Hand-over after the visit to a small library-systems firm. They build to order for single libraries, about 60 units a year.

They need a self-driving inventory robot. It travels along bookcases, reads the radio tags in the books and shows staff what is missing or misplaced. Staff now do this by hand, one shelf at a time.

**Reading**
- Tags from 150 to 2,200 mm above the floor, about 200 mm away, standing or lying, in the 902 to 928 MHz band.
- Leave 1 kg in hand for heavier reading equipment.

**Size and mass**
- When travelling between rooms: at most 700 mm across the aisle, 800 mm along it and 1,800 mm high. Over the bookcases there is 2,900 mm of headroom.
- At most 90 kg.

**Duty**
- 0.5 m/s, and 8 hours on a charge.
- It docks itself. The charging station is given: two contacts 100 mm apart, 150 mm above the floor, 10 A.
- Dry, heated rooms on one floor. It crosses floor joints of 2 mm.
- It stays put on a 1:12 ramp with the power off. Staff must still be able to free it and push it away.

**People around it**
- Readers and children share the aisles. From full speed it stops within 300 mm of noticing someone in its way, even if the drives fail.
- Fingers must be safe to ISO 13857 and ISO 13854.
- It must not tip over, in any working position, under a 60 N push on the screen, nor under a 200 N blow of the palm on the emergency stop.
- Reading equipment lower than 1 m must take a 100 N knock on its end, toward the robot.

**Fits with**
- The firm's 14 inch touch screen, on a VESA 100 mount. Staff use it standing, from the aisle, while the robot reads.

## Design

**What the bookcase and the doorway ask together**

Tags reach 2,200 mm, but the robot may stand only 1,800 mm high on the move. Something must therefore rise. It must also be narrow across the aisle, where people push it and where the antennas hang out on the shelf side. Tipping toward the books is the hard load case.

I work with 74 kg. The pieces may add up to 84 kg, so I check tipping at 74 and ramps, joints and braking at 84, the worse case each time.

**Two antennas, each on its own lift**

A fixed column of antennas would stand over 2 m high and miss the doorway. One moving antenna would need about 2 m of stroke, more than one stage gives inside 1,800 mm. It would also read one tier a pass.

Two antennas share the height. The lower one's patches sweep 207 to 1,092 mm, and the upper one's 1,272 to 2,352 mm. A tag in the gap lies at most 90 mm off a beam's axis, or 24 degrees at 200 mm. The price is that the lower antenna's last 215 mm of stroke need the upper one raised as far.

Each antenna has two corner-cut patches of 128 x 131 mm, for circular polarisation, so that standing and lying books both answer. They sit on a board 12 mm in front of a bent aluminium back, under an ABS radome. The tuning is calculated. The first antenna must be measured and trimmed.

**One mast, two kinds of guide**

Both lifts run on an 80 x 40 mm slotted aluminium mast, 1,295 mm long, with size 15 profile rails.

- **Lower lift:** the rail is fixed and the carriage moves 885 mm.
- **Upper lift:** the blocks are fixed and a 1,300 mm rail moves, screwed to a 40 mm profile that rises behind the head. One stage gives 1,080 mm. At the top the rail still stands 24 mm out of its lower block. A two-stage telescope would be shorter, but nothing here needs it.

Each drive is a closed-loop stepper with a 5:1 gearbox and brake, on a 15 mm toothed belt. The pulley moves 100 mm a turn, so 2 N m gives 2 / 0.0159 = 125 N. The upper lift weighs about 7.5 kg. With 1 kg in hand it needs 8.5 x 9.81 = 83 N. The brake holds 1 x 5 / 0.0159 = 314 N.

**Reaching through the back without a finger trap**

The lower carriage must pass through a slot as tall as its stroke. An arm of full thickness would need a slot that takes a finger. I thin it to a 5 mm neck in an 8 mm slot.

The 100 N knock on the antenna's end bends this neck: 100 x 310 = 31,000 N mm on 74 x 5² / 6 = 308 mm³, or about 100 MPa. Aluminium 6061-T6 yields near 240 MPa. The mount's tapering 6 mm legs see about the same.

The upper slot starts above the slide's foot at full stroke. A lead duct fills it, and a ramp under the arm pushes fingers off its edges. Between the antennas, rubber buffers meet while the radomes are still 45 mm apart. A switching pad under the lower pod sends it back up from a foot.

**Staying upright on a narrow base**

The casters on the shelf side stand at x = 206 mm, as far out as the parked antenna lets them swivel. A slim, upright 12.5 kg battery stands 160 mm out on the aisle side, with two steel counterweights of 2.65 kg each. I estimate the centre of mass 12 mm toward the shelves.

With both casters swung inward, a rigid robot would tip at 74 x 9.81 x (206 - 18 - 12) / 1,472 = 87 N on the screen. With both antennas up, the lean on the wheel springs takes about 9 N off, and 1 kg more on each antenna another 3 N. With the battery in the middle, the centre of mass would move 12.5 x 160 / 74 = 27 mm and the 87 N would fall to 73 N. After the same losses that is 58 N at the screen's top edge, too little. More steel would also do it, at the expense of mass.

**Driving, and standing still without power**

Two 6.5 inch hub motors sit in the middle of the length, with a caster near each corner, so the robot turns on the spot. Gearmotors beside the wheels would lie over the air inlet in the middle of the base. The hubs give 2 x 5 / 0.0825 = 121 N at rated torque.

- **Ramp:** 84 x 9.81 / 12 = 69 N, against 121 N from the power-off brakes.
- **2 mm joint:** two 50 mm casters carry about 244 N, and 244 x 0.43 = 105 N lifts them over.

Six wheels on a rigid frame would leave the drive wheels hanging in a dip. Each hub therefore rides in a milled slider on two C45 steel posts, with 10 mm of travel each way. Their ball bushes need a hardened surface, which the model doesn't call for yet. Its two springs have 5.2 N/mm and press with 12.5 x 5.2 = 65 N each. A pull handle on the flank opens both brakes through Bowden cables.

**Seeing people and edges**

A safety lidar in each end watches 350 mm ahead. Safety edges and four cliff sensors back it up. Braking takes 0.5² / (2 x 1.44) = 87 mm plus reaction. I estimate 124 mm in all, and 224 mm on the brakes alone.

**Frame, skin and how 60 a year are made**

Moulds for injection or casting would not pay at 60 a year.

- **Frame:** chassis and deck are laser cut from aluminium 5052, and trays and sheet brackets are also bent. Posts and mast are sawn from slotted 6063 profile, so brackets can be set along them.
- **Skin:** mostly 3 mm ABS, vacuum formed. The seams lie where each cover can leave its mould. Flat ribs lead a push into the posts.
- **Small shaped pieces:** mostly nylon powder prints.
- **Lift and wheel pieces that need true faces:** milled 6061.

**Power and leads**

The pack holds 25.6 x 60 = 1,536 Wh. Nine tenths of it at 160 W last 8.6 h, and 10 A refills it in about 6 h. Two contactors cut the drives, while the computers stay on. Fixed leads rise between the posts. The antenna leads run in drag chains of 50 mm radius beside the mast.

**Assembly and service**

Wheel units, lidars and driver go on the chassis. The deck follows with posts and mast, then casters, skirt, lifts, trays, head and covers. The antennas are measured on the bench and come last. The front covers open onto battery, fuses and computers, and the rear doors and the column cover between them onto the belts. The pack lifts out over a low lip.

**Check against the brief**

- **Tag heights:** met, 117 to 2,442 mm within 90 mm of a beam's axis. Reading in the band, standing or lying: to be tested.
- **1 kg in hand:** met, 83 of 125 N.
- **Size:** met, 610 x 704 x 1,599 mm parked. Fully raised it stands 2,630 mm high, under 2,900.
- **Mass:** met at 74 kg, and still at 84. Weigh the first one.
- **Speed:** met, 0.5 m/s at 347 degrees a second.
- **8 hours:** not shown. A new pack gives 8.6 h on paper, but the 160 W are estimated, and a pack that has lost 8% of its capacity falls short. The draw must be measured over a shift, and the pack sized for its aged capacity.
- **Dock:** contacts met, at 100 mm spacing and 150 mm height; finding the station by itself is to be tested.
- **2 mm joints and 1:12 ramp:** met. Door sills of 10 mm need a ramp.
- **Moving it without power:** met on paper, by the brake release. On a 1:12 ramp it then takes up to 69 N to hold it, and 69 N plus rolling drag to push it up. The pull on the handle is to be measured.
- **Stopping:** 124 and 224 mm estimated on a level floor, to be tested. Down a 1:12 ramp the brakes alone need more than 300 mm from full speed, so the navigation computer holds it to 0.2 m/s on mapped ramps and just before them. There the brakes slow it at (121 - 69) / 84 = 0.62 m/s², and it stops in about 230 mm, with 0.27 s of free rolling before they bite: to be tested too. The trailing casters would lift at about 1.75 m/s², so the driver brakes at no more than 1.5. The brakes alone give 121 / 74 = 1.6 on a light robot, which is too close to an estimate. The height of the centre of mass must be measured with both antennas up, and brought down if the casters lift.
- **Fingers:** missed at the lower slot. ISO 13857 asks 20 mm of distance behind an 8 mm slot, and 40 mm where small children can reach, but the carriage runs about 15 mm behind it. A band that runs with the neck must close the slot; how it turns at the slot's ends has to be worked out, and its drag on the lift measured. The antenna gap is met by estimate. ISO 13854 asks 25 mm, and buffers that met at 25 would leave less with any squeeze, so they are 25 mm long each and meet at 45. Under the upper drive's peak of 250 N and 83 N of weight, each gives about 333 / 43 = 8 mm, which leaves 45 - 16 = 29 mm. Gap, pad and ramp are to be tested.
- **60 N on the screen:** met by estimate, to be tested. With the reserve it takes about 75 N at the screen's middle and 71 N at its top edge, 1,555 mm up. Above about 45 N the aisle casters lift and it leans. With 4 kg less steel the top edge would take 61 N, and one newton in hand is too little on an estimated centre of mass. The counterweights stand 388 mm from the tipping edge, where those 4 kg add 4 x 9.81 x 388 / 1,555 = 10 N.
- **200 N blow:** met by estimate, if the palm pushes for about 0.06 s: that gives 74 kg 1 J, against about 16 J to tip with the casters swung inward. To be tested. Held there, 200 N does tip it: the limit is about 130 N. The brief asks for a blow, but whether the robot must also stand a lasting push is still to be asked of the firm. That would take casters and antennas further out, or about 70 x 860 / (9.81 x 388) = 16 kg more steel, which would use up the 90 kg.
- **100 N knock:** met for neck and mount; the radome and the screwed joints are to be tested.
- **Screen:** met, on a VESA 100 bracket. It faces the aisle, away from the antennas, with its middle 1,472 mm up for someone standing, so it can be used while the robot reads.

Nothing looks upward. The upper antenna may rise above the head only in mapped aisles with known headroom.

**The open slot**

The model below doesn't have the band yet. The slot may not stay open when the first robot goes among readers.

design.py (build123d, millimetres) builds the pieces and their assembly, and ends with product, the parts list, where each made piece names the folder of its shop programs. Part 1 of 4:

FILE: design.py
"""Library inventory robot. The screen looks along -x, the two RFID antennas along +x, and it drives along y."""

import functools
import math

from build123d import *


UP, DOWN, FRONT, REAR, LEAD, TRAIL = (0, 0, 1), (0, 0, -1), (-1, 0, 0), (1, 0, 0), (0, -1, 0), (0, 1, 0)
SIDES = (1, -1)
PITCH = {3: 0.5, 4: 0.7, 5: 0.8, 6: 1, 8: 1.25}
CORE = {3: 2.5, 4: 3.3, 5: 4.2, 6: 5, 8: 6.8}
SINK = {4: 8, 5: 10}
CLEAR = {3: 3.4, 4: 4.5, 5: 5.5, 6: 6.6, 8: 9}
LOOSE = 6  # holes for M5 where a bend or a sawn end places them
THIN, SHEET, PLATE = 1.5, 2, 8  # stock of the inner pieces


def corners(dx, dy, x=0, y=0):
    return [(x + i * dx, y + k * dy) for k in SIDES for i in SIDES]


# ---- Tower skin
SHELL, SEAM = 3, 0.6
SIDE_R, FRONT_R, REAR_X = 800, 60, 218
TOWER = [  # height, front face, half width, x of the widest line, rear corner radius
    (200, -225, 337, 0, 42), (338, -221, 327, 6, 42), (476, -217, 317, 12, 42), (614, -211, 307, 18, 42),
    (752, -191, 297, 26, 42), (890, -162, 287, 38, 42), (1028, -150, 280, 44, 44), (1166, -153, 279, 42, 48),
    (1304, -168, 282, 36, 50), (1442, -204, 286, 34, 50), (1580, -255, 290, 34, 50)]
COVER_Z, WAIST_Z0, WAIST_Z1, WAIST_END, WAIST_CORNER, WAIST_SUNK = 216, 785, 935, 178, 7, 3
WAIST_Z = (WAIST_Z0 + WAIST_Z1) / 2
LOWER_SEAM_X = -4
UPPER_SEAM = [(28, WAIST_Z1), (22, 1170), (-30, 1460)]  # an arc through x, z
SEAM_SCREWS = [(-13, 302), (-13, 525), (-13, 740), (19, 965), (13, 1167), (-17, 1364)]  # x, z
SEAM_BLOCK, SEAM_HOLE = (44, 20, 9), 5
RIBS, RIB_PLAY = {"Foot": (235, 17, -8), "Middle": (560, 40, -8), "Top": (752, 40, -8), "Upper": (980, 30, 24)}, 0.8  # height, depth in front, x of the ends
GRIP, GRIP_SLOT, GRIP_Y, GRIP_Z = (100, 11, 6), (74, 5), 230, 845
GLUE, TAPE = 0.12, 1.1  # bond lines
CARRIER, WAIST_RIB, WAIST_SCREW_Z = 36, 4, (806, 824)
DISC_D, DISC_HOLE, DISC_DEEP, DISC_X, DISC_LEAN = 200, 202, 16, -170, 10
DISC_SCREWS, SPEAKER_SCREWS, SPEAKER_FEET = corners(65, 40), corners(32, 32), [(-106, 45), (-106, -45)]
BUTTON_Y, BUTTON_HOLE = 140, 22.3  # panel hole to IEC 60947-5-1
CAMERA, CAMERA_R = (90, 25, 25), 9
CAMERA_SCREWS, LEAD_HOLE = [(-22.5, 0), (22.5, 0)], 16
WAIST_CAMERA = (27, 261, 814)  # middle of its back
NOTCH = [(126, 1198), (136, 1285), (168, 1325)]  # half width, height
NOTCH_HALF = NOTCH[-1][0]
WINDOW_X, WINDOW_R, WINDOW_Z, LINER, LINER_TOP = -144, 60, 1190, 6, 1327

# ---- Head
SHOULDER_Z, SHOULDER_SLOPE, SCREEN_SLOPE, ROOF_SLOPE, CHEEK_FLARE = 1432, 30, 60, 22, 12
HEAD_X, HEAD_HALF = -132, 187
BEZEL_START, BEZEL_HIGH, BEZEL_DEEP, HEAD_WALL = 3, 262, 14, 4
GLASS, GLASS_AT = (318, 192), 134
MONITOR, VESA = (331, 208, 30), corners(50, 50)  # VESA 100
SCREEN_GAP, GASKET_WIDE, GASKET_HIGH = 4.5, 7, 6  # the foam takes up what mast and posts stray against each other
ROOF, VISOR, ROOF_LONG = 6, 28, 164
HEAD_SCREW_Y, CHEEK_SCREWS, ROOF_SCREWS = 180, (140, 260), (45, 115)
ANGLE, ANGLE_WALL, ANGLE_X = 40, 3, (-116, 213)  # shoulder rails
HEAD_BRACKET_Z, HEAD_BRACKET_SCREWS = 1314, (1325, 1355)

# ---- Base
BASE_X, BASE_Y, BASE_R, BASE_EDGE, DRAFT = 224, 337, 55, 7, 3
SKIRT_Z0, SKIRT_Z1, RING_Z1, RING_PROUD, RING_WALL = 38, 193, 215, 5, 2
SLOT_HIGH, SLOT_Y, SLOT_END, LIDAR_Y = 30, 272, 25, 305  # the slot runs round the corner and ends 25 degrees short of the x axis
LIDAR, LIDAR_SCREWS, HOOD_SCREWS = (58, 58, 60), corners(24, 24), [(60, -13), (-60, -13)]
EDGE_D, EDGE_CURL = 15, 150  # the lip under each lidar slot, and how far it curls round the slot's ends
CLIFF, CLIFF_SCREWS, SEAT_NOSE, SEAT_SCREWS = (44, 24, 11), [(18, -4), (-18, -4)], 22, [(18, 16), (-18, 16)]
CLIFF_AT, CLIFF_LENS, CLIFF_DIP, CLIFF_SPLAY = (140, 280), 9.5, 20, 30  # its beam meets the floor 60 outside the wheels and 290 ahead of the casters
CLIFF_WINDOW, CLIFF_WINDOW_AT = (20, 24), 28
FLOOR_Z, CHASSIS_T, DECK_Z, DECK_T = 54, 4, 190, 5  # top faces and thicknesses
AIR_INLET, DECK_WINDOW, DECK_WINDOW_Y = (180, 320), (100, 66), 257
BAY_HIGH = DECK_Z - DECK_T - FLOOR_Z
WEIGHT, WEIGHT_X, WEIGHT_Y, WEIGHT_SCREWS = (40, 70, 121), -200, 138, [(0, 25), (0, -25)]
RING_POSTS, RING_SPACER, RING_WASHER = corners(100, 303) + [(-197, 235), (-197, -235)], 20, 1
CONTACT_X, CONTACT_Z, CONTACT_D, CONTACT_HEAD, CONTACT_STUD, CONTACT_EDGE, CONTACT_RELIEF = 50, 150, 28, 3, 19, 0.8, (4.6, 2)
CONTACT_STACK, CABLE_LUG = (1.6, 5.2, 0.8), 20  # washer, nut and cable lug
WHEEL_D, WHEEL_W, WHEEL_X, AXLE_D, AXLE_FLATS, AXLE_SLOT = 165, 45, 187.5, 16, 14, 16.2
BRAKE_D, BRAKE_LEVER, BOWDEN_D, BOWDEN_R = 70, (10, 3), 5, 35
CABLE_STOP, CABLE_STOP_LONG, CABLE_STOP_AT, CABLE_STOP_SCREWS, ADJUSTER_SEAT = 30, 24, 23, [(0, 7), (0, -7)], 16
SLIDER_X, SLIDER, SLIDER_Z0, GUIDE_Y, BOUNCE = 140, (36, 116, 40), -6.5, 42, 10
GUIDE_POSTS, CAP_SCREWS, CAP_LONG = sorted(corners(SLIDER_X, GUIDE_Y), reverse=True), corners(10, 16), 48
GUIDE_D, GUIDE_PLAY, POST_D, POST_THREAD, STOP_WASHER, STOP_BORE = 12, 0.01, 20, 16, 3, 11.6
BUSH_D, BUSH_LONG = 21, 57  # ball bush LM12LUU
GUIDE_LONG = WHEEL_D / 2 + SLIDER_Z0 + BUSH_LONG + BOUNCE + STOP_WASHER - FLOOR_Z
CLIP_Z, CLIP, CLIP_GROOVE, CLIP_WASHER = 2.3, (20, 10, 1.2), 1.25, (24, 13, 2.5)  # E-clip DIN 6799 and washer ISO 7089
REBOUND_Z = FLOOR_Z + CLIP_Z + CLIP[2] + CLIP_WASHER[2]
# 5.2 N/mm, stiff enough to keep a lean from running on: 65 N fitted, 13 N at full droop, and slack 2.5 further
SPRING_D, SPRING_WIRE, SPRING_COILS, SPRING_FREE = 28, 2.8, 7.5, 81.5
SPRING_Z = WHEEL_D / 2 + SLIDER_Z0 + SLIDER[2]
SPRING_FITTED = DECK_Z - DECK_T - SPRING_Z
CASTER_X, CASTER_Y = (206, -184), 235  # as far out as they swivel: clear of the parked antenna, and inside the skirt
CASTERS = [(x, side * CASTER_Y) for side in SIDES for x in CASTER_X]
CASTER_D, CASTER_HIGH, CASTER_TRAIL, CASTER_PLATE, CASTER_HOLES = 50, 70, 18, (40, 60, 2.5), corners(15, 24)
CASTER_NOTCH, SKIRT_NOTCH = (68, 84), (74, 15)  # with room for a caster that springs back on a step
SHELF_WIDE, RELIEF_D, RELIEF_Z = 53, 26, 93  # a caster's shelf, and the round end of the slit beside it
WEB_KNEE = (16, 135)  # up to here the bracket's edge follows the skirt
CASTER_WEB, FOOT_SCREWS, DECK_SCREWS = -46, [(-66, -24), (-47, -24)], [(-66, -24), (-25, -24)]  # outward from the caster
BATTERY, BATTERY_X, STRAP_WIDE, STRAP_SCREW, BATTERY_TRAY_SCREW = (80, 320, 350), -160, 25, 174, -24  # slim and far out, it balances the lifts
BATTERY_TRAY_T, BATTERY_R, BATTERY_LIP, BATTERY_WALL, HEAD_HOLE, PAD, PAD_SQUEEZED = 4, 5, 24, 60, 13, (20, 28, 4), 2.8
BATTERY_SOCKET_X = -24  # the plugs pass beside the strap
DRIVER, DRIVER_Y, READER, READER_Y, READER_FEET, LUG_AT, LUG = (150, 31, 97), -200, (80, 150, 36), -248, 8, 83, 3

# ---- Frame
POST, POST_X, POST_Y = 30, (-100, 200), 190
INNER_Y, OUTER_Y = POST_Y - POST / 2, POST_Y + POST / 2
GROOVE, GROOVE_LIP, FRAME_THREAD = 8.2, 2.2, 24  # slot 8 profiles
MAST, MAST_X, MAST_Y, MAST_LONG = (80, 40), 120, 11, 1295  # x of its front face
MAST_CORES = [(side * MAST[1] / 2, 0) for side in SIDES]
BELT_X, RAIL_X, MAST_BACK = MAST_X + MAST[1] / 2, MAST_X + MAST[0] - MAST[1] / 2, MAST_X + MAST[0]
TRAY_Z, TRAY_FLANGE, TRAY_SCREW, TRAY_BAY = (400, 775, 1160), 30, 20, (39, 154)
TRAY_WINDOWS = [(-78, -12, 15, 130), (-100, -35, -130, -60)]  # for cooling air
CABLE_SLOT, CABLE_SLOTS = (190, 28), [(20, POST_Y), (20, -POST_Y)]
DOOR_Y, DOOR_Z1, DOOR_FLANGE = 80, 1556, 10
COVER_SCREW_Z, DOOR_SCREW_Z, COLUMN_SCREW_Z = (330, 860, 1400), (250, 640, 1080, 1480), (280, 860, 1440)
COLUMN_SPACER = (10, 80, REAR_X - MAST_BACK)  # 7 clear of the slide
COVER_WASHER = (15, 5.3, 1.2)  # ISO 7093
FAN_Y, FAN_Z, FAN_SCREWS, SWITCH_X, SWITCH_Z, RELEASE_Z, RELEASE_DEEP = 130, 1475, corners(25, 25), 130, 315, 420, 45

# ---- Lifts; heights are those of the parked carriages
LOWER_RAISED, UPPER_RAISED = 160, 130
LOWER_STROKE, UPPER_STROKE = 885, 1080
RAIL, RAIL_PITCH, RAIL_SEAT, BLOCK, BLOCK_HOLES = 15, 60, 9.7, (34, 28, 61.4), corners(13, 13)  # size 15 guides
LOWER_RAIL, LOWER_RAIL_Z, SLIDE, SLIDE_LONG = 1040, 215, 40, 1300  # at full stroke the upper rail still stands 24 out of its blocks
BUFFER_D, BUFFER_HIGH, STOP_D, STOP_HIGH = 25, 20, 20, 15  # buffers at the foot, and at the top
STOP_ANGLE, STOP_WALL, STOP_AT, STOP_SCREWS = 20, 5, 12, [(7, 11), (-7, 11)]
BUFFER_BRACKET, BUFFER_DROP, LIMIT_DROP = 24, 29, 55  # the drops count from the idler
PARK_Z = DECK_Z + BUFFER_HIGH
ARM_T, GUIDE_T = 16, 10
ARM_Y = MAST_Y + MAST[1] / 2 + BLOCK[1] + ARM_T / 2
LOWER_BLOCKS, NOSE, NOSE_AT, ARM_HIGH, ARM_THREAD = (41, 120), (32, 120), 60, 152, 16  # above the arm's foot
NECK, NECK_X, NECK_PLAY, NECK_WINDOW, NECK_WINDOW_AT = 5, (24, 46), 1.5, (44, 14), (38, 101)  # from the rail and the arm's foot
LOWER_SLOT = (ARM_Y - ARM_T / 2 - NECK_PLAY, ARM_Y - ARM_T / 2 + NECK + NECK_PLAY)
UPPER_ARM_Z, UPPER_ARM_HIGH, UPPER_ARM_BOLTS, UPPER_ARM_GRIP = 1405, 100, (-38, 38), 22
GUARD, GUARD_BOLT, GUARD_MOUTH, DUCT_WALL, DUCT_FOOT, SLIDE_PLAY = 47, -11, 25, 1.5, 8, 3
GUARD_Z = UPPER_ARM_Z - UPPER_ARM_HIGH / 2 - GUARD
UPPER_SLOT_Z = GUARD_Z - 2 * SLIDE_PLAY  # above the duct's foot at full stroke, so that the slot never stands open
MOUNT_T, MOUNT_HUB, MOUNT_TIP, ARM_SCREWS = 6, 28, 7, [(0, -19), (0, 0), (0, 19)]
MOUNT_SCREWS = [(side * 140 - ARM_Y, z) for z in (-175, 35) for side in SIDES]  # from the arm
GUIDE_Z, GUIDE_HIGH, UPPER_BLOCKS, GUIDE_SCREWS, GUIDE_SINK = 1405, 170, (-60, 60), [(-40, -62), (-40, 62), (0, 0)], 4.5
PULLEY_TEETH, BELT_PITCH, BELT_W, BELT_T, PULLEY_D, FLANGE_D = 20, 5, 15, 1.65, 30.7, 36  # HTD 5M
BELT_R = PULLEY_D / 2 + BELT_T
PULLEY_Y, PULLEY_Z, LOWER_SPAN, UPPER_SPAN = 81, 228, 1000, 1200  # y from the mast's middle
SHAFT_D, PILOT_D, MOTOR_HOLES, PULLEY_AT = 14, 40, corners(18.4, 18.4), 9  # 60 mm planetary flange
MOTOR_PLATE, MOTOR_PLATE_SCREWS, IDLER_PLATE_SCREWS = (230, 110), (-18, 52), (-20, 20)
BEARING, IDLER_W, IDLER_LIP, IDLER_FLANGE, AXLE_BAR, AXLE_FOOT, AXLE_STEP = (8, 22, 7), 20, 3, 1.5, 16, 9, 13  # 608
IDLER_WASHER, IDLER_PLATE_TOP, TAKE_UP, TENSIONER_HIGH, JACK_X = 3, 30, 6, 20, 13
AXLE_BORE, AXLE_END = 5.2, AXLE_STEP + 2 * BEARING[2] - 0.5  # short of the bearing's face, so that the screw clamps the inner rings
CLAMP, CLAMP_HOLES, STRIKER = (36, 40, 8), corners(13, 12), 12
CLAMP_REACH = BUFFER_DROP + STOP_HIGH + CLAMP[1] / 2  # from the idler, on the buffer
LOWER_CLAMP = PULLEY_Z + LOWER_SPAN - CLAMP_REACH - LOWER_STROKE - PARK_Z
UPPER_CLAMP = PULLEY_Z + UPPER_SPAN - CLAMP_REACH - UPPER_STROKE - PARK_Z
HOME_Y, HOME_Z, HOME_THREAD, BELT_PLATE_SCREWS = 81, 282, (8, 1), (14, 42)
CHAIN_X, CHAIN_Y, CHAIN_Z, CHAIN_OFF, CHAIN_R, CHAIN_ANCHOR = 172, 133, 80, 12.5, 50, 722
CHAIN_SCREWS, BRACKET_SCREWS = [(8, 0), (-8, 0)], [(18, 8), (18, -8)]
CHAIN_OUT = CHAIN_Y - ARM_Y - ARM_T / 2, CHAIN_Y - ARM_Y - SLIDE / 2 - PLATE
CHANNEL, CHANNEL_Z = (30, 20, 680), 700
CHANNEL_X = CHAIN_X - 2 * CHAIN_OFF - 2 * CHAIN_R - SHEET

# ---- Antennas
ANTENNA_X, ANTENNA_HALF, PANEL_DEEP, POD_DEEP, POD_HIGH, POD_BEVEL = 254, 268, 34, 118, 140, 32
LOWER_ARM_REACH = ANTENNA_X - MOUNT_T - RAIL_X
UPPER_ARM_REACH = LOWER_ARM_REACH - SLIDE / 2
LOWER_HIGH, UPPER_HIGH, LOWER_PARK, UPPER_PARK = 295, 450, 35, 1100
RADOME_WALL, RADOME_EDGE, RADOME_DRAFT, EYE_X, EYE_D = 2, 7, 3, 48, 8.5
LENS_HOLE, BACK_FLANGE, RADOME_SCREW_X, RADOME_SCREW_Y, RADOME_HOLE, GROMMET_D = 24, 19, 12, 170, 4, 13
PATCH_BOARD, PATCH, PATCH_CORNER, PATCH_X = (480, 160), (128, 131), 25, 137  # for 902 to 928 MHz, loaded by the laminate round them
PATCH_HOLES = [(x, y) for x in (-232, 0, 232) for y in (-72, 72)] + [(side * PATCH_X, 0) for side in SIDES]
PATCH_FEED, PATCH_NOTCH, SMA, SMA_HOLE, SMA_LONG, FEED_PIN, FEED_HOLE = (-68, 0), 12, (6.35, 0.706), 6.5, 9, 1.27, 1.5  # SMA thread 1/4-36
BOARD_OFF, SHELF_CAMERA_SCREWS = 63, [(0, 10), (0, -10)]  # from the lower arm to the board's middle
GROMMET_Y, GROMMET_Z = 100, 45  # where the leads enter a pod
ANTENNA_STOP, ANTENNA_GAP, GAP_BUFFER, GAP_SWITCH_X = 60, 45, 25, 21  # a finger's 25 to ISO 13854, and room for the buffers' squeeze
SOLE, SOLE_X = (60, 500, 4), 50

# ---- Electrics
PCB, PCB_R, STANDOFF, STANDOFF_D = 1.6, 3, 14, 4.2
POWER_BOARD, POWER_HOLES, POWER_AT = (150, 66), corners(70, 28), (0, 250)
POWER_PLUGS = {"battery": (-64, 0), "contactors": (-18, 6), "wheels": (22, 14), "lower lift": (40, 14), "upper lift": (56, 14), "converters": (4, -20), "latch": (-27, -25)}
CONTROL_BOARD, CONTROL_HOLES, CONTROL_AT = (100, 70), corners(45, 30), (-45, 90)
CONTROL_PLUGS = {"supply": (-32, 27), "fan 1": (-17, 27), "fan 2": (-2, 27), "light": (13, 27), "drives": (30, 27),
                 "latch": (-34, -27), "button": (-22, -27), "relay": (-11, -27), "lower home": (3, -27), "upper home": (18, -27), "computer": (33, -27)}
DIN_X, DIN_HIGH, DIN_LONG, DIN_SCREW_Y, MODULE_Y = -45, 7.5, 340, 145, (143, 97, 51, 10, -79, -136)  # EN 60715 rail
CONTACTOR, RELAY, CONVERTER, RELAY_CONVERTER = (77, 45, 95), (99, 45, 114), (90, 52.5, 58), (90, 35, 58)
COMPUTER, COMPUTER_AT, COMPUTER_SCREWS = (117, 112, 50), (-20, -55), [(0, 47.5), (0, -47.5)]
COMPUTER_SOCKETS, AERIALS = [(x, z) for z in (36, 16) for x in (-39, -13, 13, 39)], [(45, 40), (45, -40)]
CHIN_CAMERA_X, CHIN_CAMERA_Z = -112, 105


def slope(degrees):
    return math.tan(math.radians(degrees))


def shoulder(x):
    return SHOULDER_Z + x * slope(SHOULDER_SLOPE)


def rising(origin, degrees):
    """A plane whose x runs rearward and climbs at that angle."""
    a = math.radians(degrees)
    return Plane(origin, x_dir=(math.cos(a), 0, math.sin(a)), z_dir=(-math.sin(a), 0, math.cos(a)))


SHOULDER = rising((HEAD_X, 0, shoulder(HEAD_X)), SHOULDER_SLOPE)
SCREEN = rising(SHOULDER.origin, SCREEN_SLOPE)
CEILING = rising(SCREEN.from_local_coords((BEZEL_HIGH, 0, 0)), -ROOF_SLOPE)
DISC = rising((DISC_X, 0, WAIST_Z), 90 - DISC_LEAN).location * Rot(0, 0, -90)
DISC_BACK = DISC * Pos(0, 0, -DISC_DEEP)
MONITOR_BACK = SCREEN.location * Pos(GLASS_AT, 0, -HEAD_WALL - SCREEN_GAP - MONITOR[2])
POST_LONG = [round(shoulder(x)) - 19 - DECK_Z for x in POST_X]
BASE_CORNER = (BASE_X - BASE_R, BASE_Y - SIDE_R + math.sqrt((SIDE_R - BASE_R) ** 2 - (BASE_X - BASE_R) ** 2))


# ---- Features that many pieces share
def at(x, y, z, out=UP):
    """A place whose z points along out, and whose x lies as nearly rearward as it can."""
    out = Vector(out).normalized()
    along = Vector(TRAIL) if abs(out.X) > 0.95 else Vector(REAR)
    return Plane((x, y, z), x_dir=along - out * along.dot(out), z_dir=out).location


def level(points, z, out=UP):
    return [at(x, y, z, out) for x, y in points]


def shifted(points, x, y):
    return [(x + u, y + v) for u, v in points]


def each(places, inner):
    return [p * q for p in places for q in inner]


def block(x0, x1, y0, y1, z0, z1, mode=Mode.ADD):
    with Locations(((x0 + x1) / 2, (y0 + y1) / 2, (z0 + z1) / 2)):
        Box(abs(x1 - x0), abs(y1 - y0), abs(z1 - z0), mode=mode)


def case(size, z=0, mode=Mode.ADD):
    block(-size[0] / 2, size[0] / 2, -size[1] / 2, size[1] / 2, z, z + size[2], mode)


def field(x0, x1, y0, y1, mode=Mode.ADD):
    with Locations(((x0 + x1) / 2, (y0 + y1) / 2)):
        Rectangle(abs(x1 - x0), abs(y1 - y0), mode=mode)


def outline(points, mode=Mode.ADD):
    turn = sum(a[0] * b[1] - b[0] * a[1] for a, b in zip(points, [*points[1:], points[0]]))
    Polygon(*(points if turn > 0 else points[::-1]), align=None, mode=mode)


def rod(d, z0, z1, places=(Location(),), mode=Mode.ADD):
    with Locations(*each(places, [Pos(0, 0, (z0 + z1) / 2)])):
        Cylinder(d / 2, abs(z1 - z0), mode=mode)


def bore(places, d, depth, above=0):
    rod(d, -depth, above, places, Mode.SUBTRACT)


def tap(places, d, depth):
    """Blind threads, drilled three pitches deeper."""
    bore(places, d, depth)
    bore(places, CORE[d], depth + 3 * PITCH[d])


def pierce(points, d, mode=Mode.SUBTRACT):
    with Locations(*points):
        Circle(d / 2, mode=mode)


def hexagon(flats, z=0):
    with BuildSketch(Plane.XY.offset(z)) as s:
        RegularPolygon(flats / 2, 6, major_radius=False)
    return s.sketch


def half_section(points):
    with BuildSketch(Plane.XZ) as s:
        outline(points)
    return s.sketch


def near(vertices, points):
    return [v for v in vertices if any(math.dist((v.X, v.Y), p) < 0.01 for p in points)]


def folded(plane, points, t, radius=None):
    """The section of a bent strip: the metal lies to the left of the line through the points."""
    radius, line = radius or t, [Vector(*p) for p in points]
    ways = [(b - a).normalized() for a, b in zip(line, line[1:])]
    lefts = [Vector(-w.Y, w.X) for w in ways]
    other = [p + (a + b) * (t / (1 + a.dot(b))) for p, a, b in zip(line, [lefts[0], *lefts], [*lefts, lefts[-1]])]
    with BuildSketch(plane) as s:
        outline([(p.X, p.Y) for p in line + other[::-1]])
        for a, b, p, q in zip(ways, ways[1:], line[1:], other[1:]):
            outer, inner = (p, q) if a.cross(b).Z > 0 else (q, p)
            fillet(near(s.vertices(), [(outer.X, outer.Y)]), radius + t)
            fillet(near(s.vertices(), [(inner.X, inner.Y)]), radius)
    return s.sketch


def side_view(point):
    return point.X, point.Z


# ---- Skin
def plan(z, front, rear, half, widest, front_r, rear_r, inset):
    """A level section: flat front and back, bowed sides, round corners."""
    with BuildSketch(Plane.XY.offset(z)) as s:
        field(front + inset, rear - inset, -half - 50, half + 50)
        for side in SIDES:
            with Locations((widest, side * (half - SIDE_R))):
                Circle(SIDE_R - inset, mode=Mode.INTERSECT)
        fillet(s.vertices().group_by(Axis.X)[0], front_r - inset)
        fillet(s.vertices().group_by(Axis.X)[-1], rear_r - inset)
    return s.sketch.face()


def base_plan(inset, z=0):
    return plan(z, -BASE_X, BASE_X, BASE_Y, 0, BASE_R, BASE_R, inset)


def flare(z):
    return (SKIRT_Z1 - z) * slope(DRAFT)


@functools.cache
def tower(inset):
    with BuildPart() as p:
        loft([plan(z, front, REAR_X, half, widest, FRONT_R, rear_r, inset) for z, front, half, widest, rear_r in TOWER])
    return p.part


@functools.cache
def on_tower(start, way):
    """The place where a ray from inside leaves the skin."""
    point, normal = max(tower(0).solid().find_intersection_points(Axis(start, way)), key=lambda hit: hit[0].dot(Vector(way)))
    return at(*point, normal)


def seam_places(screws=SEAM_SCREWS):
    return [on_tower((x, 0, z), (0, side, 0)) for side in SIDES for x, z in screws]


def button_place(side):
    return on_tower((0, side * BUTTON_Y, WAIST_Z), FRONT) * Pos(0, 0, 0.23 - WAIST_SUNK)


def waist_camera_place(side):
    return at(WAIST_CAMERA[0], side * WAIST_CAMERA[1], WAIST_CAMERA[2], (0, side, 0))


def return_holes(side):
    return [at(REAR_X, side * POST_Y, z, REAR) for z in COVER_SCREW_Z + DOOR_SCREW_Z]


def flank_places():
    """Main switch and brake release sit in the trailing flank, where no antenna covers them."""
    return [on_tower((SWITCH_X, 0, z), TRAIL) for z in (SWITCH_Z, RELEASE_Z)]


def tub(z0, z1, inset, edge):
    """A drafted block on the plan of the base, inset at the top of the skirt."""
    with BuildPart() as p:
        extrude(base_plan(inset - flare(z0), z0), z1 - z0, dir=UP)
        draft(p.faces().filter_by(Plane.XY, reverse=True), Plane.XY.offset(z0), DRAFT)
        fillet(p.edges().group_by(Axis.Z)[-1], edge)
    return p.part


def tower_opening():
    with BuildSketch() as s:
        Rectangle(370, 580)
        field(0, POST_X[1] + POST / 2 + 1.5, -OUTER_Y - 10, OUTER_Y + 10)
        field(BATTERY_X - BATTERY[0] / 2 - 7, 0, -OUTER_Y, OUTER_Y)
        fillet(s.vertices(), 10)
    return s.sketch


def skirt_notch():
    """y and z of the notch that a caster on the shelf side swivels through."""
    half, high = SKIRT_NOTCH[0] / 2, SKIRT_NOTCH[1]
    return [(-half, SKIRT_Z0), (high - half, SKIRT_Z0 + high), (half - high, SKIRT_Z0 + high), (half, SKIRT_Z0)]


def edge_lead_holes():
    z = (SKIRT_Z0 + FLOOR_Z) / 2
    return [at(0, side * (BASE_Y + flare(z)), z, (0, side, 0)) for side in SIDES]


def slot_ends():
    z, a = FLOOR_Z + SLOT_HIGH / 2, math.radians(SLOT_END)
    return [at(i * BASE_CORNER[0], k * BASE_CORNER[1], z, (i * math.cos(a), k * math.sin(a), 0)) * Pos(0, 0, BASE_R + flare(z)) for i, k in corners(1, 1)]


def contact_places():
    r = SIDE_R + flare(CONTACT_Z)
    y = math.sqrt(r * r - CONTACT_X ** 2)
    return [at(side * CONTACT_X, BASE_Y - SIDE_R + y, CONTACT_Z, (side * CONTACT_X, y, r * slope(DRAFT))) for side in SIDES]


def make_skirt():
    x, y = BASE_CORNER
    half = [(x, y), (x + 100, y + 100 * slope(SLOT_END)), (x + 100, y + 120)]
    with BuildPart() as p:
        add(tub(SKIRT_Z0, SKIRT_Z1, 0, BASE_EDGE))
        add(tub(SKIRT_Z0 - 5, SKIRT_Z1 - SHELL, SHELL, BASE_EDGE - SHELL), mode=Mode.SUBTRACT)
        extrude(Pos(0, 0, SKIRT_Z1) * tower_opening(), 5, both=True, mode=Mode.SUBTRACT)
        with BuildSketch(Plane.XY.offset(FLOOR_Z)):  # a lidar slot in each end
            for side in SIDES:
                outline([(u, side * v) for u, v in half] + [(-u, side * v) for u, v in half[::-1]])
        extrude(amount=SLOT_HIGH, mode=Mode.SUBTRACT)
        bore(slot_ends(), SLOT_HIGH, 12, 5)
        bore(level(RING_POSTS, SKIRT_Z1), CLEAR[5], SHELL)
        with BuildSketch(Plane.YZ.offset(CASTER_X[0])):
            for side in SIDES:
                outline(shifted(skirt_notch(), side * CASTER_Y, 0))
        extrude(amount=CASTER_D, mode=Mode.SUBTRACT)
        bore(edge_lead_holes(), CLEAR[4], 5, 1)
        bore(contact_places(), CLEAR[6], 5, 1)
    return p.part


def make_light_ring():
    with BuildPart() as p:
        add(tub(SKIRT_Z1, RING_Z1, -RING_PROUD, BASE_EDGE))
        add(tub(SKIRT_Z1 - 5, RING_Z1 - RING_WALL, RING_WALL - RING_PROUD, BASE_EDGE - RING_WALL), mode=Mode.SUBTRACT)
        extrude(Pos(0, 0, RING_Z1) * tower_opening(), 5, both=True, mode=Mode.SUBTRACT)
        bore(level(RING_POSTS, RING_Z1), CLEAR[5], RING_WALL)
    return p.part


def notch_outline():
    """The notch for the chin, seen from the front."""
    half = NOTCH + [(NOTCH_HALF, 1500)]
    with BuildSketch() as s:
        outline(half + [(-y, z) for y, z in half[::-1]])
        for (y, z), radius in zip(NOTCH, (14, 60, 12)):
            fillet(near(s.vertices(), [(y, z), (-y, z)]), radius)
    return s.sketch


def disc_notch():
    bore([at(DISC_X, 0, WAIST_Z, FRONT)], DISC_HOLE, 50, 50)


def make_lower_front_cover():
    with BuildPart() as p:
        block(-300, LOWER_SEAM_X, -400, 400, COVER_Z, WAIST_Z0)
        add(tower(0), mode=Mode.INTERSECT)
        add(tower(SHELL), mode=Mode.SUBTRACT)
        disc_notch()
        bore(seam_places(SEAM_SCREWS[:3]), SEAM_HOLE, 5, 1)
    return p.part


def upper_cover_view():
    with BuildSketch() as s:
        with BuildLine():
            ThreePointArc(*UPPER_SEAM)
            Polyline(UPPER_SEAM[-1], (-300, UPPER_SEAM[-1][1]), (-300, WAIST_Z1), UPPER_SEAM[0])
        make_face()
        outline([(-310, shoulder(-310)), (300, shoulder(300)), (-310, shoulder(300))], Mode.SUBTRACT)
    return s.sketch


def make_upper_front_cover():
    with BuildPart() as p:
        extrude(Plane.XZ * upper_cover_view(), 400, both=True)
        add(tower(0), mode=Mode.INTERSECT)
        add(tower(SHELL), mode=Mode.SUBTRACT)
        extrude(Plane.YZ * notch_outline(), -300, mode=Mode.SUBTRACT)
        disc_notch()
        bore(seam_places(SEAM_SCREWS[3:]), SEAM_HOLE, 5, 1)
    return p.part


def rib(z, waste):
    """A level web that fits the inside of the skin, and ends at the outline of the waste."""
    lower, upper = (Pos(0, 0, -h) * section(tower(SHELL + GLUE), Plane.XY.offset(h)).face() for h in (z, z + SHELL))
    with BuildPart() as p:
        with BuildSketch():
            add(lower)
            add(upper, mode=Mode.INTERSECT)
            outline(waste, Mode.SUBTRACT)
        extrude(amount=SHELL, dir=UP)
    return p.part


def flank(z):
    return round(on_tower((0, 0, z), TRAIL).position.Y) - SHELL


def cover_rib(z, deep, end):
    """Bonded into a front cover, it leads a push on the front or on a flank into the front posts."""
    front, post, y = round(on_tower((0, 0, z), FRONT).position.X) + SHELL + deep, POST_X[0] - POST / 2 - RIB_PLAY, OUTER_Y + RIB_PLAY
    half = [(front, INNER_Y), (post, INNER_Y), (post, y), (POST_X[0], y), (post + POST, y + 10), (post + POST, flank(z) - 55), (end, flank(z) - 22), (end, 400), (300, 400)]
    return rib(z, half + [(u, -v) for u, v in half[::-1]])


def side_rib(z):
    """Bonded into a side cover, it bears on the rear post. The leading one is turned over."""
    post, y = POST_X[1] - POST / 2, OUTER_Y + RIB_PLAY
    return rib(z, [(0, 400), (0, flank(z) - 22), (post - 35, flank(z) - 55), (post, y), (300, y), (300, -400), (-300, -400), (-300, 400)])


def make_foot_side_rib():
    return side_rib(RIBS["Foot"][0])


def make_top_side_rib():
    return side_rib(RIBS["Top"][0])


def make_foot_rib():
    return cover_rib(*RIBS["Foot"])


def make_middle_rib():
    return cover_rib(*RIBS["Middle"])


def make_top_rib():
    return cover_rib(*RIBS["Top"])


def make_upper_rib():
    return cover_rib(*RIBS["Upper"])


def side_cover_view():
    seam = shifted(UPPER_SEAM, SEAM, 0)
    ends = [(WAIST_END, WAIST_Z0), (WAIST_END, WAIST_Z1)]
    with BuildSketch() as s:
        with BuildLine():
            ThreePointArc(*seam[::-1])
            Polyline(seam[0], *ends[::-1], (LOWER_SEAM_X + SEAM, WAIST_Z0), (LOWER_SEAM_X + SEAM, COVER_Z), (260, COVER_Z), (260, DOOR_Z1), (seam[-1][0], DOOR_Z1), seam[-1])
        make_face()
        fillet(near(s.vertices(), ends), WAIST_CORNER)  # corners of the waist notch
        outline([(-310, shoulder(-310)), (300, shoulder(300)), (-310, shoulder(300))], Mode.SUBTRACT)
    return s.sketch


def side_cover(side):
    with BuildPart() as p:
        extrude(Plane.XZ.offset(-INNER_Y) * side_cover_view(), 200, dir=TRAIL)
        add(tower(0), mode=Mode.INTERSECT)
        add(tower(SHELL), mode=Mode.SUBTRACT)
        bore(return_holes(1), CLEAR[6], 5, 1)  # wide, so that the plastic can grow along the post
        if side > 0:
            bore(flank_places(), BUTTON_HOLE, 5, 1)
        else:
            mirror(about=Plane.XZ, mode=Mode.REPLACE)
    return p.part


def make_trailing_side_cover():
    return side_cover(1)


def make_leading_side_cover():
    return side_cover(-1)


def make_cover_grip():
    """A bow behind the waist, for the fingertips that draw a side cover off."""
    with BuildPart() as p:
        with BuildSketch():
            SlotOverall(GRIP[0], 2 * GRIP[1])
            SlotOverall(GRIP_SLOT[0], 2 * GRIP_SLOT[1], mode=Mode.SUBTRACT)
            field(-GRIP[0], GRIP[0], -GRIP[0], 0, Mode.SUBTRACT)
        extrude(amount=GRIP[2] / 2, both=True)
    return p.part


def waist_band_view():
    with BuildSketch() as s:
        field(-300, WAIST_END - SEAM, WAIST_Z0 + SEAM, WAIST_Z1 - SEAM)
        fillet(s.vertices(), WAIST_CORNER)
    return s.sketch


def camera_window():
    with BuildSketch() as s, Locations(WAIST_CAMERA[::2]):
        RectangleRounded(CAMERA[0] + 2, CAMERA[1] + 2, CAMERA_R + 1)
    return s.sketch


@functools.cache
def make_trailing_waist_band():
    with BuildPart() as p:
        extrude(Plane.XZ * waist_band_view(), 400, dir=TRAIL)
        add(tower(WAIST_SUNK), mode=Mode.INTERSECT)
        add(tower(WAIST_SUNK + SHELL), mode=Mode.SUBTRACT)
        extrude(Plane.XZ * camera_window(), 400, dir=TRAIL, mode=Mode.SUBTRACT)
        disc_notch()
        bore([button_place(1)], BUTTON_HOLE, 5, 1)
    return p.part


@functools.cache
def make_trailing_waist_carrier():
    # Taped behind the band, it holds the camera, is screwed to the front post and bears on the rear post
    z0, z1, rib_x = WAIST_CAMERA[2] - CARRIER / 2, WAIST_CAMERA[2] + CARRIER / 2, POST_X[0] + POST / 2
    camera, inset = waist_camera_place(1), WAIST_SUNK + SHELL + TAPE
    with BuildPart() as hollow:
        add(tower(inset + SHELL))
        block(-300, REAR_X, OUTER_Y + 20, 400, z0 - 1, z0 + SHELL, Mode.SUBTRACT)
        block(-300, POST_X[0] - 40, 0, 400, z0 - 1, z0 + SHELL, Mode.SUBTRACT)
        block(WAIST_END, REAR_X, 0, 400, z0 - 1, z0 + SHELL, Mode.SUBTRACT)
        block(rib_x, rib_x + WAIST_RIB, INNER_Y + 3, 400, z0 - 1, z1 + 1, Mode.SUBTRACT)
        with Locations(camera):
            case((CAMERA[0] + 8, CARRIER + 2, 60), -SHELL, Mode.SUBTRACT)
    with BuildPart() as web:  # leads a blow on the button into the post
        block(-300, POST_X[0] - POST / 2, INNER_Y + 2, INNER_Y + 2 + WAIST_RIB, z0, WAIST_Z + 20)
        add(tower(inset + 0.2), mode=Mode.INTERSECT)
    with BuildPart() as p:
        block(-300, POST_X[1] - 5, BUTTON_Y - 20, 400, z0, z1)
        block(0, REAR_X, 0, OUTER_Y + 0.3, z0, z1, Mode.SUBTRACT)
        add(tower(inset), mode=Mode.INTERSECT)
        add(hollow.part, mode=Mode.SUBTRACT)
        add(web.part)
        extrude(Plane.XZ.offset(-WAIST_CAMERA[1]) * camera_window(), 60, dir=TRAIL, mode=Mode.SUBTRACT)
        bore(each([camera], level(CAMERA_SCREWS, 0)), CLEAR[3], SHELL)
        bore([camera], LEAD_HOLE, SHELL)
        bore([at(rib_x, POST_Y, z, FRONT) for z in WAIST_SCREW_Z], LOOSE, WAIST_RIB)
    return p.part


@functools.cache
def make_trailing_foam_tape():
    with BuildPart() as p:
        block(-300, WAIST_END - 5, BUTTON_Y - 20, 400, WAIST_CAMERA[2] - CARRIER / 2, WAIST_CAMERA[2] + CARRIER / 2)
        add(tower(WAIST_SUNK + SHELL), mode=Mode.INTERSECT)
        add(tower(WAIST_SUNK + SHELL + TAPE), mode=Mode.SUBTRACT)
        extrude(Plane.XZ * camera_window(), 400, dir=TRAIL, mode=Mode.SUBTRACT)
    return p.part


def mirrored(piece):
    with BuildPart() as p:
        add(piece)
        mirror(about=Plane.XZ, mode=Mode.REPLACE)
    return p.part


def make_leading_waist_band():
    return mirrored(make_trailing_waist_band())


def make_leading_waist_carrier():
    return mirrored(make_trailing_waist_carrier())


def make_leading_foam_tape():
    return mirrored(make_trailing_foam_tape())


def make_speaker_disc():
    r, bosses = DISC_D / 2, level(DISC_SCREWS + SPEAKER_SCREWS, -DISC_DEEP, DOWN)
    with BuildPart() as p:
        revolve(half_section([(0, -5), (r - 14, -5), (r - 6, 0), (r - 1, 0), (r, -1), (r, 0.6 - DISC_DEEP), (r - 0.6, -DISC_DEEP),
                              (r - 3, -DISC_DEEP), (r - 3, -4), (r - 6, -4), (r - 13, -8), (0, -8)]), Axis.Z)
        rod(8, 7 - DISC_DEEP, 0, bosses)
        bore(bosses, 2.3, 8)
        with BuildSketch():  # sound holes
            for ring in (1, 2, 3, 4):
                with PolarLocations(7 * ring, 6 * ring):
                    Circle(1.25)
        extrude(amount=-10, mode=Mode.SUBTRACT)
    return p.part


def make_chin_liner():
    with BuildPart() as p:
        with BuildSketch(Plane.YZ.offset(WINDOW_X)):
            add(notch_outline())
            offset(amount=LINER)
            add(notch_outline(), mode=Mode.SUBTRACT)
            field(-200, 200, LINER_TOP, 1600, Mode.SUBTRACT)
        extrude(amount=-60)
        add(tower(SHELL + GLUE), mode=Mode.INTERSECT)
    return p.part


def make_chin_window():
    knee = SCREEN.origin.Z + (WINDOW_X - HEAD_X) * slope(SCREEN_SLOPE)
    top = side_view(SCREEN.from_local_coords((BEZEL_START - SEAM, 0, 0)))
    with BuildPart() as p:
        extrude(folded(Plane.XZ, [top, (WINDOW_X, knee), (WINDOW_X, WINDOW_Z)], SHELL, WINDOW_R), NOTCH_HALF - 1, both=True)
    return p.part


def make_top_deck():
    """It lies on the shoulder plane, inside the rim of the covers."""
    middle = SHOULDER.offset(-SHELL / 2)
    rim = middle.to_local_coords(section(tower(SHELL + 1.2), middle).face())
    slide, rail_y, flange_x = SLIDE / 2, SLIDE / 2 - ARM_Y, REAR_X + THIN - DOOR_FLANGE
    passing = [(RAIL_X - slide, RAIL_X + slide, -ARM_Y - slide, rail_y), (RAIL_X - RAIL / 2, RAIL_X + RAIL / 2, rail_y, rail_y + RAIL),  # slide and rail
               (MAST_BACK, REAR_X, -DOOR_Y - THIN, ARM_T / 2 - ARM_Y), (flange_x, REAR_X, *LOWER_SLOT)]  # duct, and the flanges beside the slots
    with BuildPart() as p:
        with BuildSketch():
            add(rim)
            field(-100, 110, -NOTCH_HALF, NOTCH_HALF, Mode.SUBTRACT)
            field(0, 250, -90, 90, Mode.SUBTRACT)  # for the screen's bracket and leads
            field(0, 300, -25, 25, Mode.SUBTRACT)  # for the key of the upper belt's tensioner
            for x0, x1, y0, y1 in passing:
                ends = [(x - HEAD_X) / math.cos(math.radians(SHOULDER_SLOPE)) for x in (x0 - SLIDE_PLAY - 1, x1 + SLIDE_PLAY)]
                field(*ends, y0 - SLIDE_PLAY, y1 + SLIDE_PLAY, Mode.SUBTRACT)
            pierce([(x, side * HEAD_SCREW_Y) for x in CHEEK_SCREWS for side in SIDES], CLEAR[4])
        extrude(amount=SHELL, dir=DOWN)
    return p.part


def make_bezel():
    with BuildPart() as p:
        block(BEZEL_START, BEZEL_HIGH + 10, -HEAD_HALF, HEAD_HALF, -BEZEL_DEEP, 0)
        chamfer(p.edges().filter_by(Axis.X).group_by(Axis.Z)[-1], 4)
        block(0, GLASS_AT + MONITOR[1] / 2 + 4, 1 - NOTCH_HALF, NOTCH_HALF - 1, -BEZEL_DEEP, -HEAD_WALL, Mode.SUBTRACT)
        for z, wider in ((-HEAD_WALL, 0), (0, 4)):
            with BuildSketch(Plane((GLASS_AT, 0, z))):
                RectangleRounded(GLASS[1] + wider, GLASS[0] + wider, 3 + wider / 2)
        loft(mode=Mode.SUBTRACT)
        split(bisect_by=Plane(SCREEN.location.inverse() * SHOULDER.location), keep=Keep.TOP)
        split(bisect_by=Plane(SCREEN.location.inverse() * CEILING.location), keep=Keep.BOTTOM)
    return p.part


def head_wedge(wall, y0):
    """The room between bezel, roof and shoulder, and the plane of the flaring side that is to cut it."""
    side = Plane(SCREEN.from_local_coords((0, HEAD_HALF, -BEZEL_DEEP)), z_dir=Vector(TRAIL) + SCREEN.z_dir * slope(CHEEK_FLARE))
    with BuildPart() as p:
        block(-200, 200, y0, 300, 1300, 1650)
        split(bisect_by=SHOULDER.offset(wall), keep=Keep.TOP)
        split(bisect_by=SCREEN.offset(-BEZEL_DEEP - wall), keep=Keep.BOTTOM)
        split(bisect_by=CEILING.offset(-wall), keep=Keep.BOTTOM)
    return p.part, side


@functools.cache
def make_trailing_cheek():
    whole, side = head_wedge(0, NOTCH_HALF + 4)
    bosses = [SHOULDER.location * at(x, HEAD_SCREW_Y, 0, DOWN) for x in CHEEK_SCREWS] + [CEILING.location * at(x, HEAD_SCREW_Y, 0) for x in ROOF_SCREWS]
    with BuildPart() as p:
        add(whole)
        split(bisect_by=side, keep=Keep.BOTTOM)
        add(head_wedge(SHELL, 0)[0].split(side.offset(-HEAD_WALL), Keep.BOTTOM), mode=Mode.SUBTRACT)
        add(head_wedge(7, 0)[0].split(side.offset(-1.5), Keep.TOP), mode=Mode.SUBTRACT)  # sunk facet
        rod(9, -14, -1, bosses)
        bore(bosses, 2.8, 12)
    return p.part


def make_leading_cheek():
    return mirrored(make_trailing_cheek())

def make_visor():
    half = [(-VISOR, HEAD_HALF + 1), (BEZEL_DEEP, HEAD_HALF + 1), (ROOF_LONG, HEAD_HALF + 1 + round((ROOF_LONG - BEZEL_DEEP) * slope(CHEEK_FLARE)))]
    with BuildPart() as p:
        with BuildSketch() as s:
            outline(half + [(x, -y) for x, y in half[::-1]])
            fillet(s.vertices(), 6)
            pierce([(x, side * HEAD_SCREW_Y) for x in ROOF_SCREWS for side in SIDES], CLEAR[4])
        extrude(amount=ROOF)
    return p.part


def antenna_body(high, inset=0, past=0):
    """Panel and pod as one drafted block, standing on z = 0 with its back at x = 0."""
    k = slope(RADOME_DRAFT)
    nose = POD_DEEP - POD_BEVEL
    with BuildPart() as p:
        with BuildSketch(Plane.XZ):
            outline([(-30, -30 * k), (nose, nose * k), (POD_DEEP, nose * k + POD_BEVEL), (POD_DEEP, POD_HIGH - nose * k - POD_BEVEL), (nose, POD_HIGH - nose * k),
                     (PANEL_DEEP, POD_HIGH - PANEL_DEEP * k), (PANEL_DEEP, high - PANEL_DEEP * k), (-30, high + 30 * k)])
            if inset:
                offset(amount=-inset, kind=Kind.INTERSECTION)
        extrude(amount=300, both=True)
        for side in SIDES:
            split(bisect_by=Plane((0, side * ANTENNA_HALF, 0), z_dir=(k, side, 0)).offset(-inset), keep=Keep.BOTTOM)
        edges = [e for e in p.edges() if e.center().X > -20]
        fillet([e for e in edges if e.is_interior], RADOME_EDGE + inset)
        fillet([e for e in p.edges().filter_by(Axis.Y) if e.center().X > 60 or e.center().X > 0 and e.center().Z > high - 20], RADOME_EDGE + 2 - inset)
        fillet([e for e in p.edges() if abs(e.center().Y) > 200 and e.center().X > -20], RADOME_EDGE - inset)
        split(bisect_by=Plane.YZ.offset(-past), keep=Keep.TOP)
    return p.part


def radome_screws(high):
    k = slope(RADOME_DRAFT)
    return [at(RADOME_SCREW_X, side * RADOME_SCREW_Y, z - way * RADOME_SCREW_X * k, (k, 0, way)) for z, way in ((high, 1), (0, -1)) for side in SIDES]


def eye_places():
    k = slope(RADOME_DRAFT)
    return [at(EYE_X, side * (ANTENNA_HALF - EYE_X * k), POD_HIGH / 2, (k, side, 0)) for side in SIDES]


def lens_place():
    return at(POD_DEEP, 0, POD_HIGH / 2, REAR)


def sole_place():
    k = slope(RADOME_DRAFT)
    return at(SOLE_X, 0, SOLE_X * k, (k, 0, -1))


def sole_lead_hole():
    return Pos(0, GROMMET_Y) * sole_place()


def radome(high, *lead_holes):
    with BuildPart() as p:
        add(antenna_body(high))
        add(antenna_body(high, RADOME_WALL, 5), mode=Mode.SUBTRACT)
        bore([*eye_places(), *lead_holes], EYE_D, 4, 1)
        bore([lens_place()], LENS_HOLE, 4, 1)
        bore(radome_screws(high), RADOME_HOLE, 4, 1)
    return p.part


def make_lower_radome():
    return radome(LOWER_HIGH, sole_lead_hole())


def make_upper_radome():
    return radome(UPPER_HIGH)


# ---- Base, all
def hood_places():
    return [Rot(0, 0, turn) * Pos(0, SLOT_Y, FLOOR_Z) for turn in (0, 180)]


def hood_screws():
    return each(hood_places(), level(HOOD_SCREWS, THIN))


def lug_screws(y):
    return [(side * LUG_AT, y) for side in SIDES]


def battery_screws(x):
    return [(x, side * STRAP_SCREW) for side in SIDES]


def frame_feet():
    return [(x, side * POST_Y) for x in POST_X for side in SIDES] + [(BELT_X, MAST_Y), (RAIL_X, MAST_Y)]


def buffer_feet():
    return [(RAIL_X, side * ARM_Y) for side in SIDES]


def round_casters(points):
    return [(x + i * u, y + k * v) for (x, y), (i, k) in zip(CASTERS, corners(1, 1)) for u, v in points]


def weight_screws():
    return [hole for side in SIDES for hole in shifted(WEIGHT_SCREWS, WEIGHT_X, side * WEIGHT_Y)]


def seat_places():
    """On the ceiling of a lidar hood. Their y runs along the cliff sensor's beam."""
    return [Pos(side * CLIFF_AT[0], CLIFF_AT[1] - SLOT_Y, SLOT_HIGH + THIN) * Rot(0, 0, -side * CLIFF_SPLAY) for side in SIDES]


def on_seat():
    return Pos(0, 0, CLIFF_LENS) * Rot(-CLIFF_DIP, 0, 0) * Pos(0, -CLIFF[1] / 2, -CLIFF[2] / 2)


def make_chassis():
    """With the casters on blocks and a jack under it, it comes down after twelve screws, and frees lidars, wheel driver and wheels."""
    with BuildPart() as p:
        with BuildSketch():
            add(base_plan(SHELL + 1 - flare(FLOOR_Z)))
            for side in SIDES:
                field(side * (SLIDER_X + 17), side * 300, -WHEEL_D / 2 - 5, WHEEL_D / 2 + 5, Mode.SUBTRACT)
                field(side * (SLIDER_X - 22), side * 300, -CAP_LONG / 2 - 3, CAP_LONG / 2 + 3, Mode.SUBTRACT)
            RectangleRounded(*AIR_INLET, 20, mode=Mode.SUBTRACT)
            for x, y in CASTERS:
                field(x - math.copysign(CASTER_NOTCH[0] / 2, x), 2 * x, y - CASTER_NOTCH[1] / 2, y + CASTER_NOTCH[1] / 2, Mode.SUBTRACT)
            pierce(GUIDE_POSTS + weight_screws(), CLEAR[6])
            pierce(round_casters(FOOT_SCREWS), LOOSE)
            pierce([(s.position.X, s.position.Y) for s in hood_screws()] + lug_screws(DRIVER_Y), 4)
        extrude(amount=CHASSIS_T, dir=DOWN)
    return p.part


def make_deck():
    with BuildPart() as p:
        with BuildSketch():
            add(base_plan(BASE_EDGE + 1))
            field(-CONTACT_X - 25, CONTACT_X + 25, BASE_Y - 25, 400, Mode.SUBTRACT)  # lets the charging studs pass
            with Locations(*CABLE_SLOTS):
                SlotOverall(*CABLE_SLOT, mode=Mode.SUBTRACT)
            with Locations((10, 0)):
                RectangleRounded(150, 250, 20, mode=Mode.SUBTRACT)  # for cooling air, and a hand to the wheel leads
            with Locations(*[(0, side * DECK_WINDOW_Y) for side in SIDES]):
                RectangleRounded(*DECK_WINDOW, 15, mode=Mode.SUBTRACT)  # air for reader and distribution board
            pierce(GUIDE_POSTS, CLEAR[6])
            pierce(round_casters(DECK_SCREWS), CLEAR[6])  # roomy for M5, as three bends place them
            pierce(frame_feet(), CLEAR[8])
            pierce(buffer_feet(), 6)
            pierce(RING_POSTS + lug_screws(READER_Y) + battery_screws(BATTERY_X) + battery_screws(BATTERY_X + BATTERY_TRAY_SCREW), 4)
            pierce(shifted(POWER_HOLES, *POWER_AT), STANDOFF_D)
        extrude(amount=DECK_T, dir=DOWN)
    return p.part


@functools.cache
def make_right_caster_bracket():
    """It stands between chassis and deck, under a tower post, and carries the caster on a shelf. x and y run outward from the swivel."""
    t, top, rim, half = DECK_T, DECK_Z - DECK_T, 9, CASTER_PLATE[0] / 2
    back, foot, head, tip = FOOT_SCREWS[0][0] - rim, FOOT_SCREWS[1][0] + rim, DECK_SCREWS[1][0] + rim, FOOT_SCREWS[0][1] + rim
    low, high, root, web = CASTER_HIGH + 3 * t, top - 5 * t, half - SHELF_WIDE, Plane.XZ.offset(-CASTER_WEB)
    flanges = [(back, foot, [(CASTER_WEB, low), (CASTER_WEB, FLOOR_Z), (tip, FLOOR_Z)]),
               (root, half, [(CASTER_WEB, low), (CASTER_WEB, CASTER_HIGH), (CASTER_PLATE[1] / 2, CASTER_HIGH)]),
               (back, head, [(tip, top), (CASTER_WEB, top), (CASTER_WEB, high)])]
    with BuildPart() as p:
        with BuildSketch(web):
            outline([(back, low), (half, low), WEB_KNEE, (head, high), (back, high)])
        extrude(amount=-t)
        for x0, x1, line in flanges:
            extrude(folded(Plane.YZ.offset(x0), line, t, 1.5 * t), x1 - x0)
        with BuildSketch(web):  # the shelf's edge runs smoothly into the relief
            field(foot, root, low, RELIEF_Z)
            pierce([(root - RELIEF_D / 2, RELIEF_Z)], RELIEF_D, Mode.ADD)
        extrude(amount=-t, mode=Mode.SUBTRACT)
        bore(level(FOOT_SCREWS, FLOOR_Z + t) + level(DECK_SCREWS, top), 5, t)
        bore(level(CASTER_HOLES, CASTER_HIGH + t), 4, t)
    return p.part


def make_left_caster_bracket():
    return mirrored(make_right_caster_bracket())


def make_counterweight():
    """Low on the aisle side, against the lifts and antennas."""
    with BuildPart() as p:
        case(WEIGHT)
        tap(level(WEIGHT_SCREWS, 0, DOWN), 6, POST_THREAD)
    return p.part


def make_guide_post():
    """The clip in its foot keeps the wheel unit on it."""
    with BuildPart() as p:
        rod(GUIDE_D - GUIDE_PLAY, 0, GUIDE_LONG)
        rod(POST_D, GUIDE_LONG, BAY_HIGH)
        rims = p.edges().filter_by(GeomType.CIRCLE).sort_by(Axis.Z)
        chamfer([rims[0], rims[-1]], 0.5)
        add(Pos(0, 0, CLIP_Z) * ring(*CLIP[:2], CLIP_GROOVE), mode=Mode.SUBTRACT)
        tap([at(0, 0, BAY_HIGH), at(0, 0, 0, DOWN)], 6, POST_THREAD)
    return p.part


def make_wheel_slider():
    """Its origin lies on the wheel's axis."""
    top = SLIDER_Z0 + SLIDER[2]
    with BuildPart() as p:
        with BuildSketch(Plane.XY.offset(SLIDER_Z0)):
            RectangleRounded(*SLIDER[:2], 8)
            pierce([(0, side * GUIDE_Y) for side in SIDES], BUSH_D)
        extrude(amount=SLIDER[2])
        chamfer([e for e in p.edges().filter_by_position(Axis.Z, top, top) if e.is_closed], 0.5)
        block(-30, 30, -AXLE_SLOT / 2, AXLE_SLOT / 2, SLIDER_Z0, AXLE_FLATS / 2, Mode.SUBTRACT)
        tap(level(CAP_SCREWS, SLIDER_Z0, DOWN), 5, ARM_THREAD)
        tap(level(CABLE_STOP_SCREWS, top), 4, ARM_THREAD)
    return p.part


def adjuster_place():
    return at(-SLIDER[0] / 2, 0, CABLE_STOP_AT, FRONT)


def make_cable_stop():
    """A length of angle on the slider, which holds the sleeve of the brake's release cable. x runs toward the wheel."""
    x = -SLIDER[0] / 2
    with BuildPart() as p:
        with BuildSketch(Plane.XZ):
            field(x, x + CABLE_STOP, 0, STOP_WALL)
            field(x, x + STOP_WALL, 0, CABLE_STOP)
        extrude(amount=CABLE_STOP_LONG / 2, both=True)
        bore(level(CABLE_STOP_SCREWS, STOP_WALL), CLEAR[4], STOP_WALL)
        bore([adjuster_place()], 6, STOP_WALL)
    return p.part


def make_axle_cap():
    with BuildPart() as p:
        with BuildSketch():
            RectangleRounded(SLIDER[0], CAP_LONG, 3)
            pierce(CAP_SCREWS, CLEAR[5])
        extrude(amount=PLATE)
    return p.part


def make_wheel_spring():
    with BuildPart() as p:
        rod(SPRING_D, 0, SPRING_FITTED)
        rod(SPRING_D - 2 * SPRING_WIRE, 0, SPRING_FITTED, mode=Mode.SUBTRACT)
    return p.part


def make_lidar_hood():
    """Back wall and ceiling of the lidar slot."""
    with BuildPart() as p:
        extrude(folded(Plane.YZ, [(-21, 0), (0, 0), (0, SLOT_HIGH), (90, SLOT_HIGH)], THIN), BASE_X - 4, both=True)
        extrude(Pos(0, -SLOT_Y) * base_plan(SHELL + 1 - flare(FLOOR_Z + SLOT_HIGH + THIN)), 50, mode=Mode.INTERSECT)
        for side in SIDES:
            block(side * 95, side * 300, -30, 5, 0, 3 * THIN, Mode.SUBTRACT)  # the foot clears the casters
        bore(level(HOOD_SCREWS, THIN), CLEAR[4], THIN)
        bore([at(0, LIDAR_Y - SLOT_Y, SLOT_HIGH + THIN)], 50, THIN)
        bore(level(shifted(LIDAR_SCREWS, 0, LIDAR_Y - SLOT_Y), SLOT_HIGH + THIN), CLEAR[3], THIN)
        bore(each(seat_places(), level(SEAT_SCREWS, 0)), CLEAR[3], THIN)
        with BuildSketch(*map(Plane, seat_places())), Locations((0, CLIFF_WINDOW_AT)):
            RectangleRounded(*CLIFF_WINDOW, 3)
        extrude(amount=-THIN, mode=Mode.SUBTRACT)
    return p.part


def make_sensor_seat():
    """It aims a cliff sensor down through the hood's window and out of the lidar slot."""
    half, heel = CLIFF[0] / 2, (on_seat() * Pos(0, -CLIFF[1] / 2)).position
    with BuildPart() as p:
        block(-half, half, round(heel.Y), SEAT_NOSE, 0, round(heel.Z))
        with Locations(on_seat()):
            block(-half, half, -CLIFF[1], CLIFF[1] / 2 + 0.3, 0, 2 * CLIFF[2], Mode.SUBTRACT)
        block(-CLIFF_WINDOW[0] / 2, CLIFF_WINDOW[0] / 2, -3, SEAT_NOSE, 0, 2 * CLIFF[2], Mode.SUBTRACT)
        bore(level(SEAT_SCREWS, 0, DOWN) + each([on_seat()], level(CLIFF_SCREWS, 0)), 2.3, 15)
    return p.part


def make_battery_strap():
    y, top, end = BATTERY[1] / 2 + 1, BATTERY[2] + PAD_SQUEEZED, STRAP_SCREW + 8
    with BuildPart() as p:
        extrude(folded(Plane.YZ, [(-end, 0), (-y, 0), (-y, top), (y, top), (y, 0), (end, 0)], SHEET), STRAP_WIDE / 2, both=True)
        bore(level(battery_screws(0), SHEET), CLEAR[5], SHEET)
    return p.part
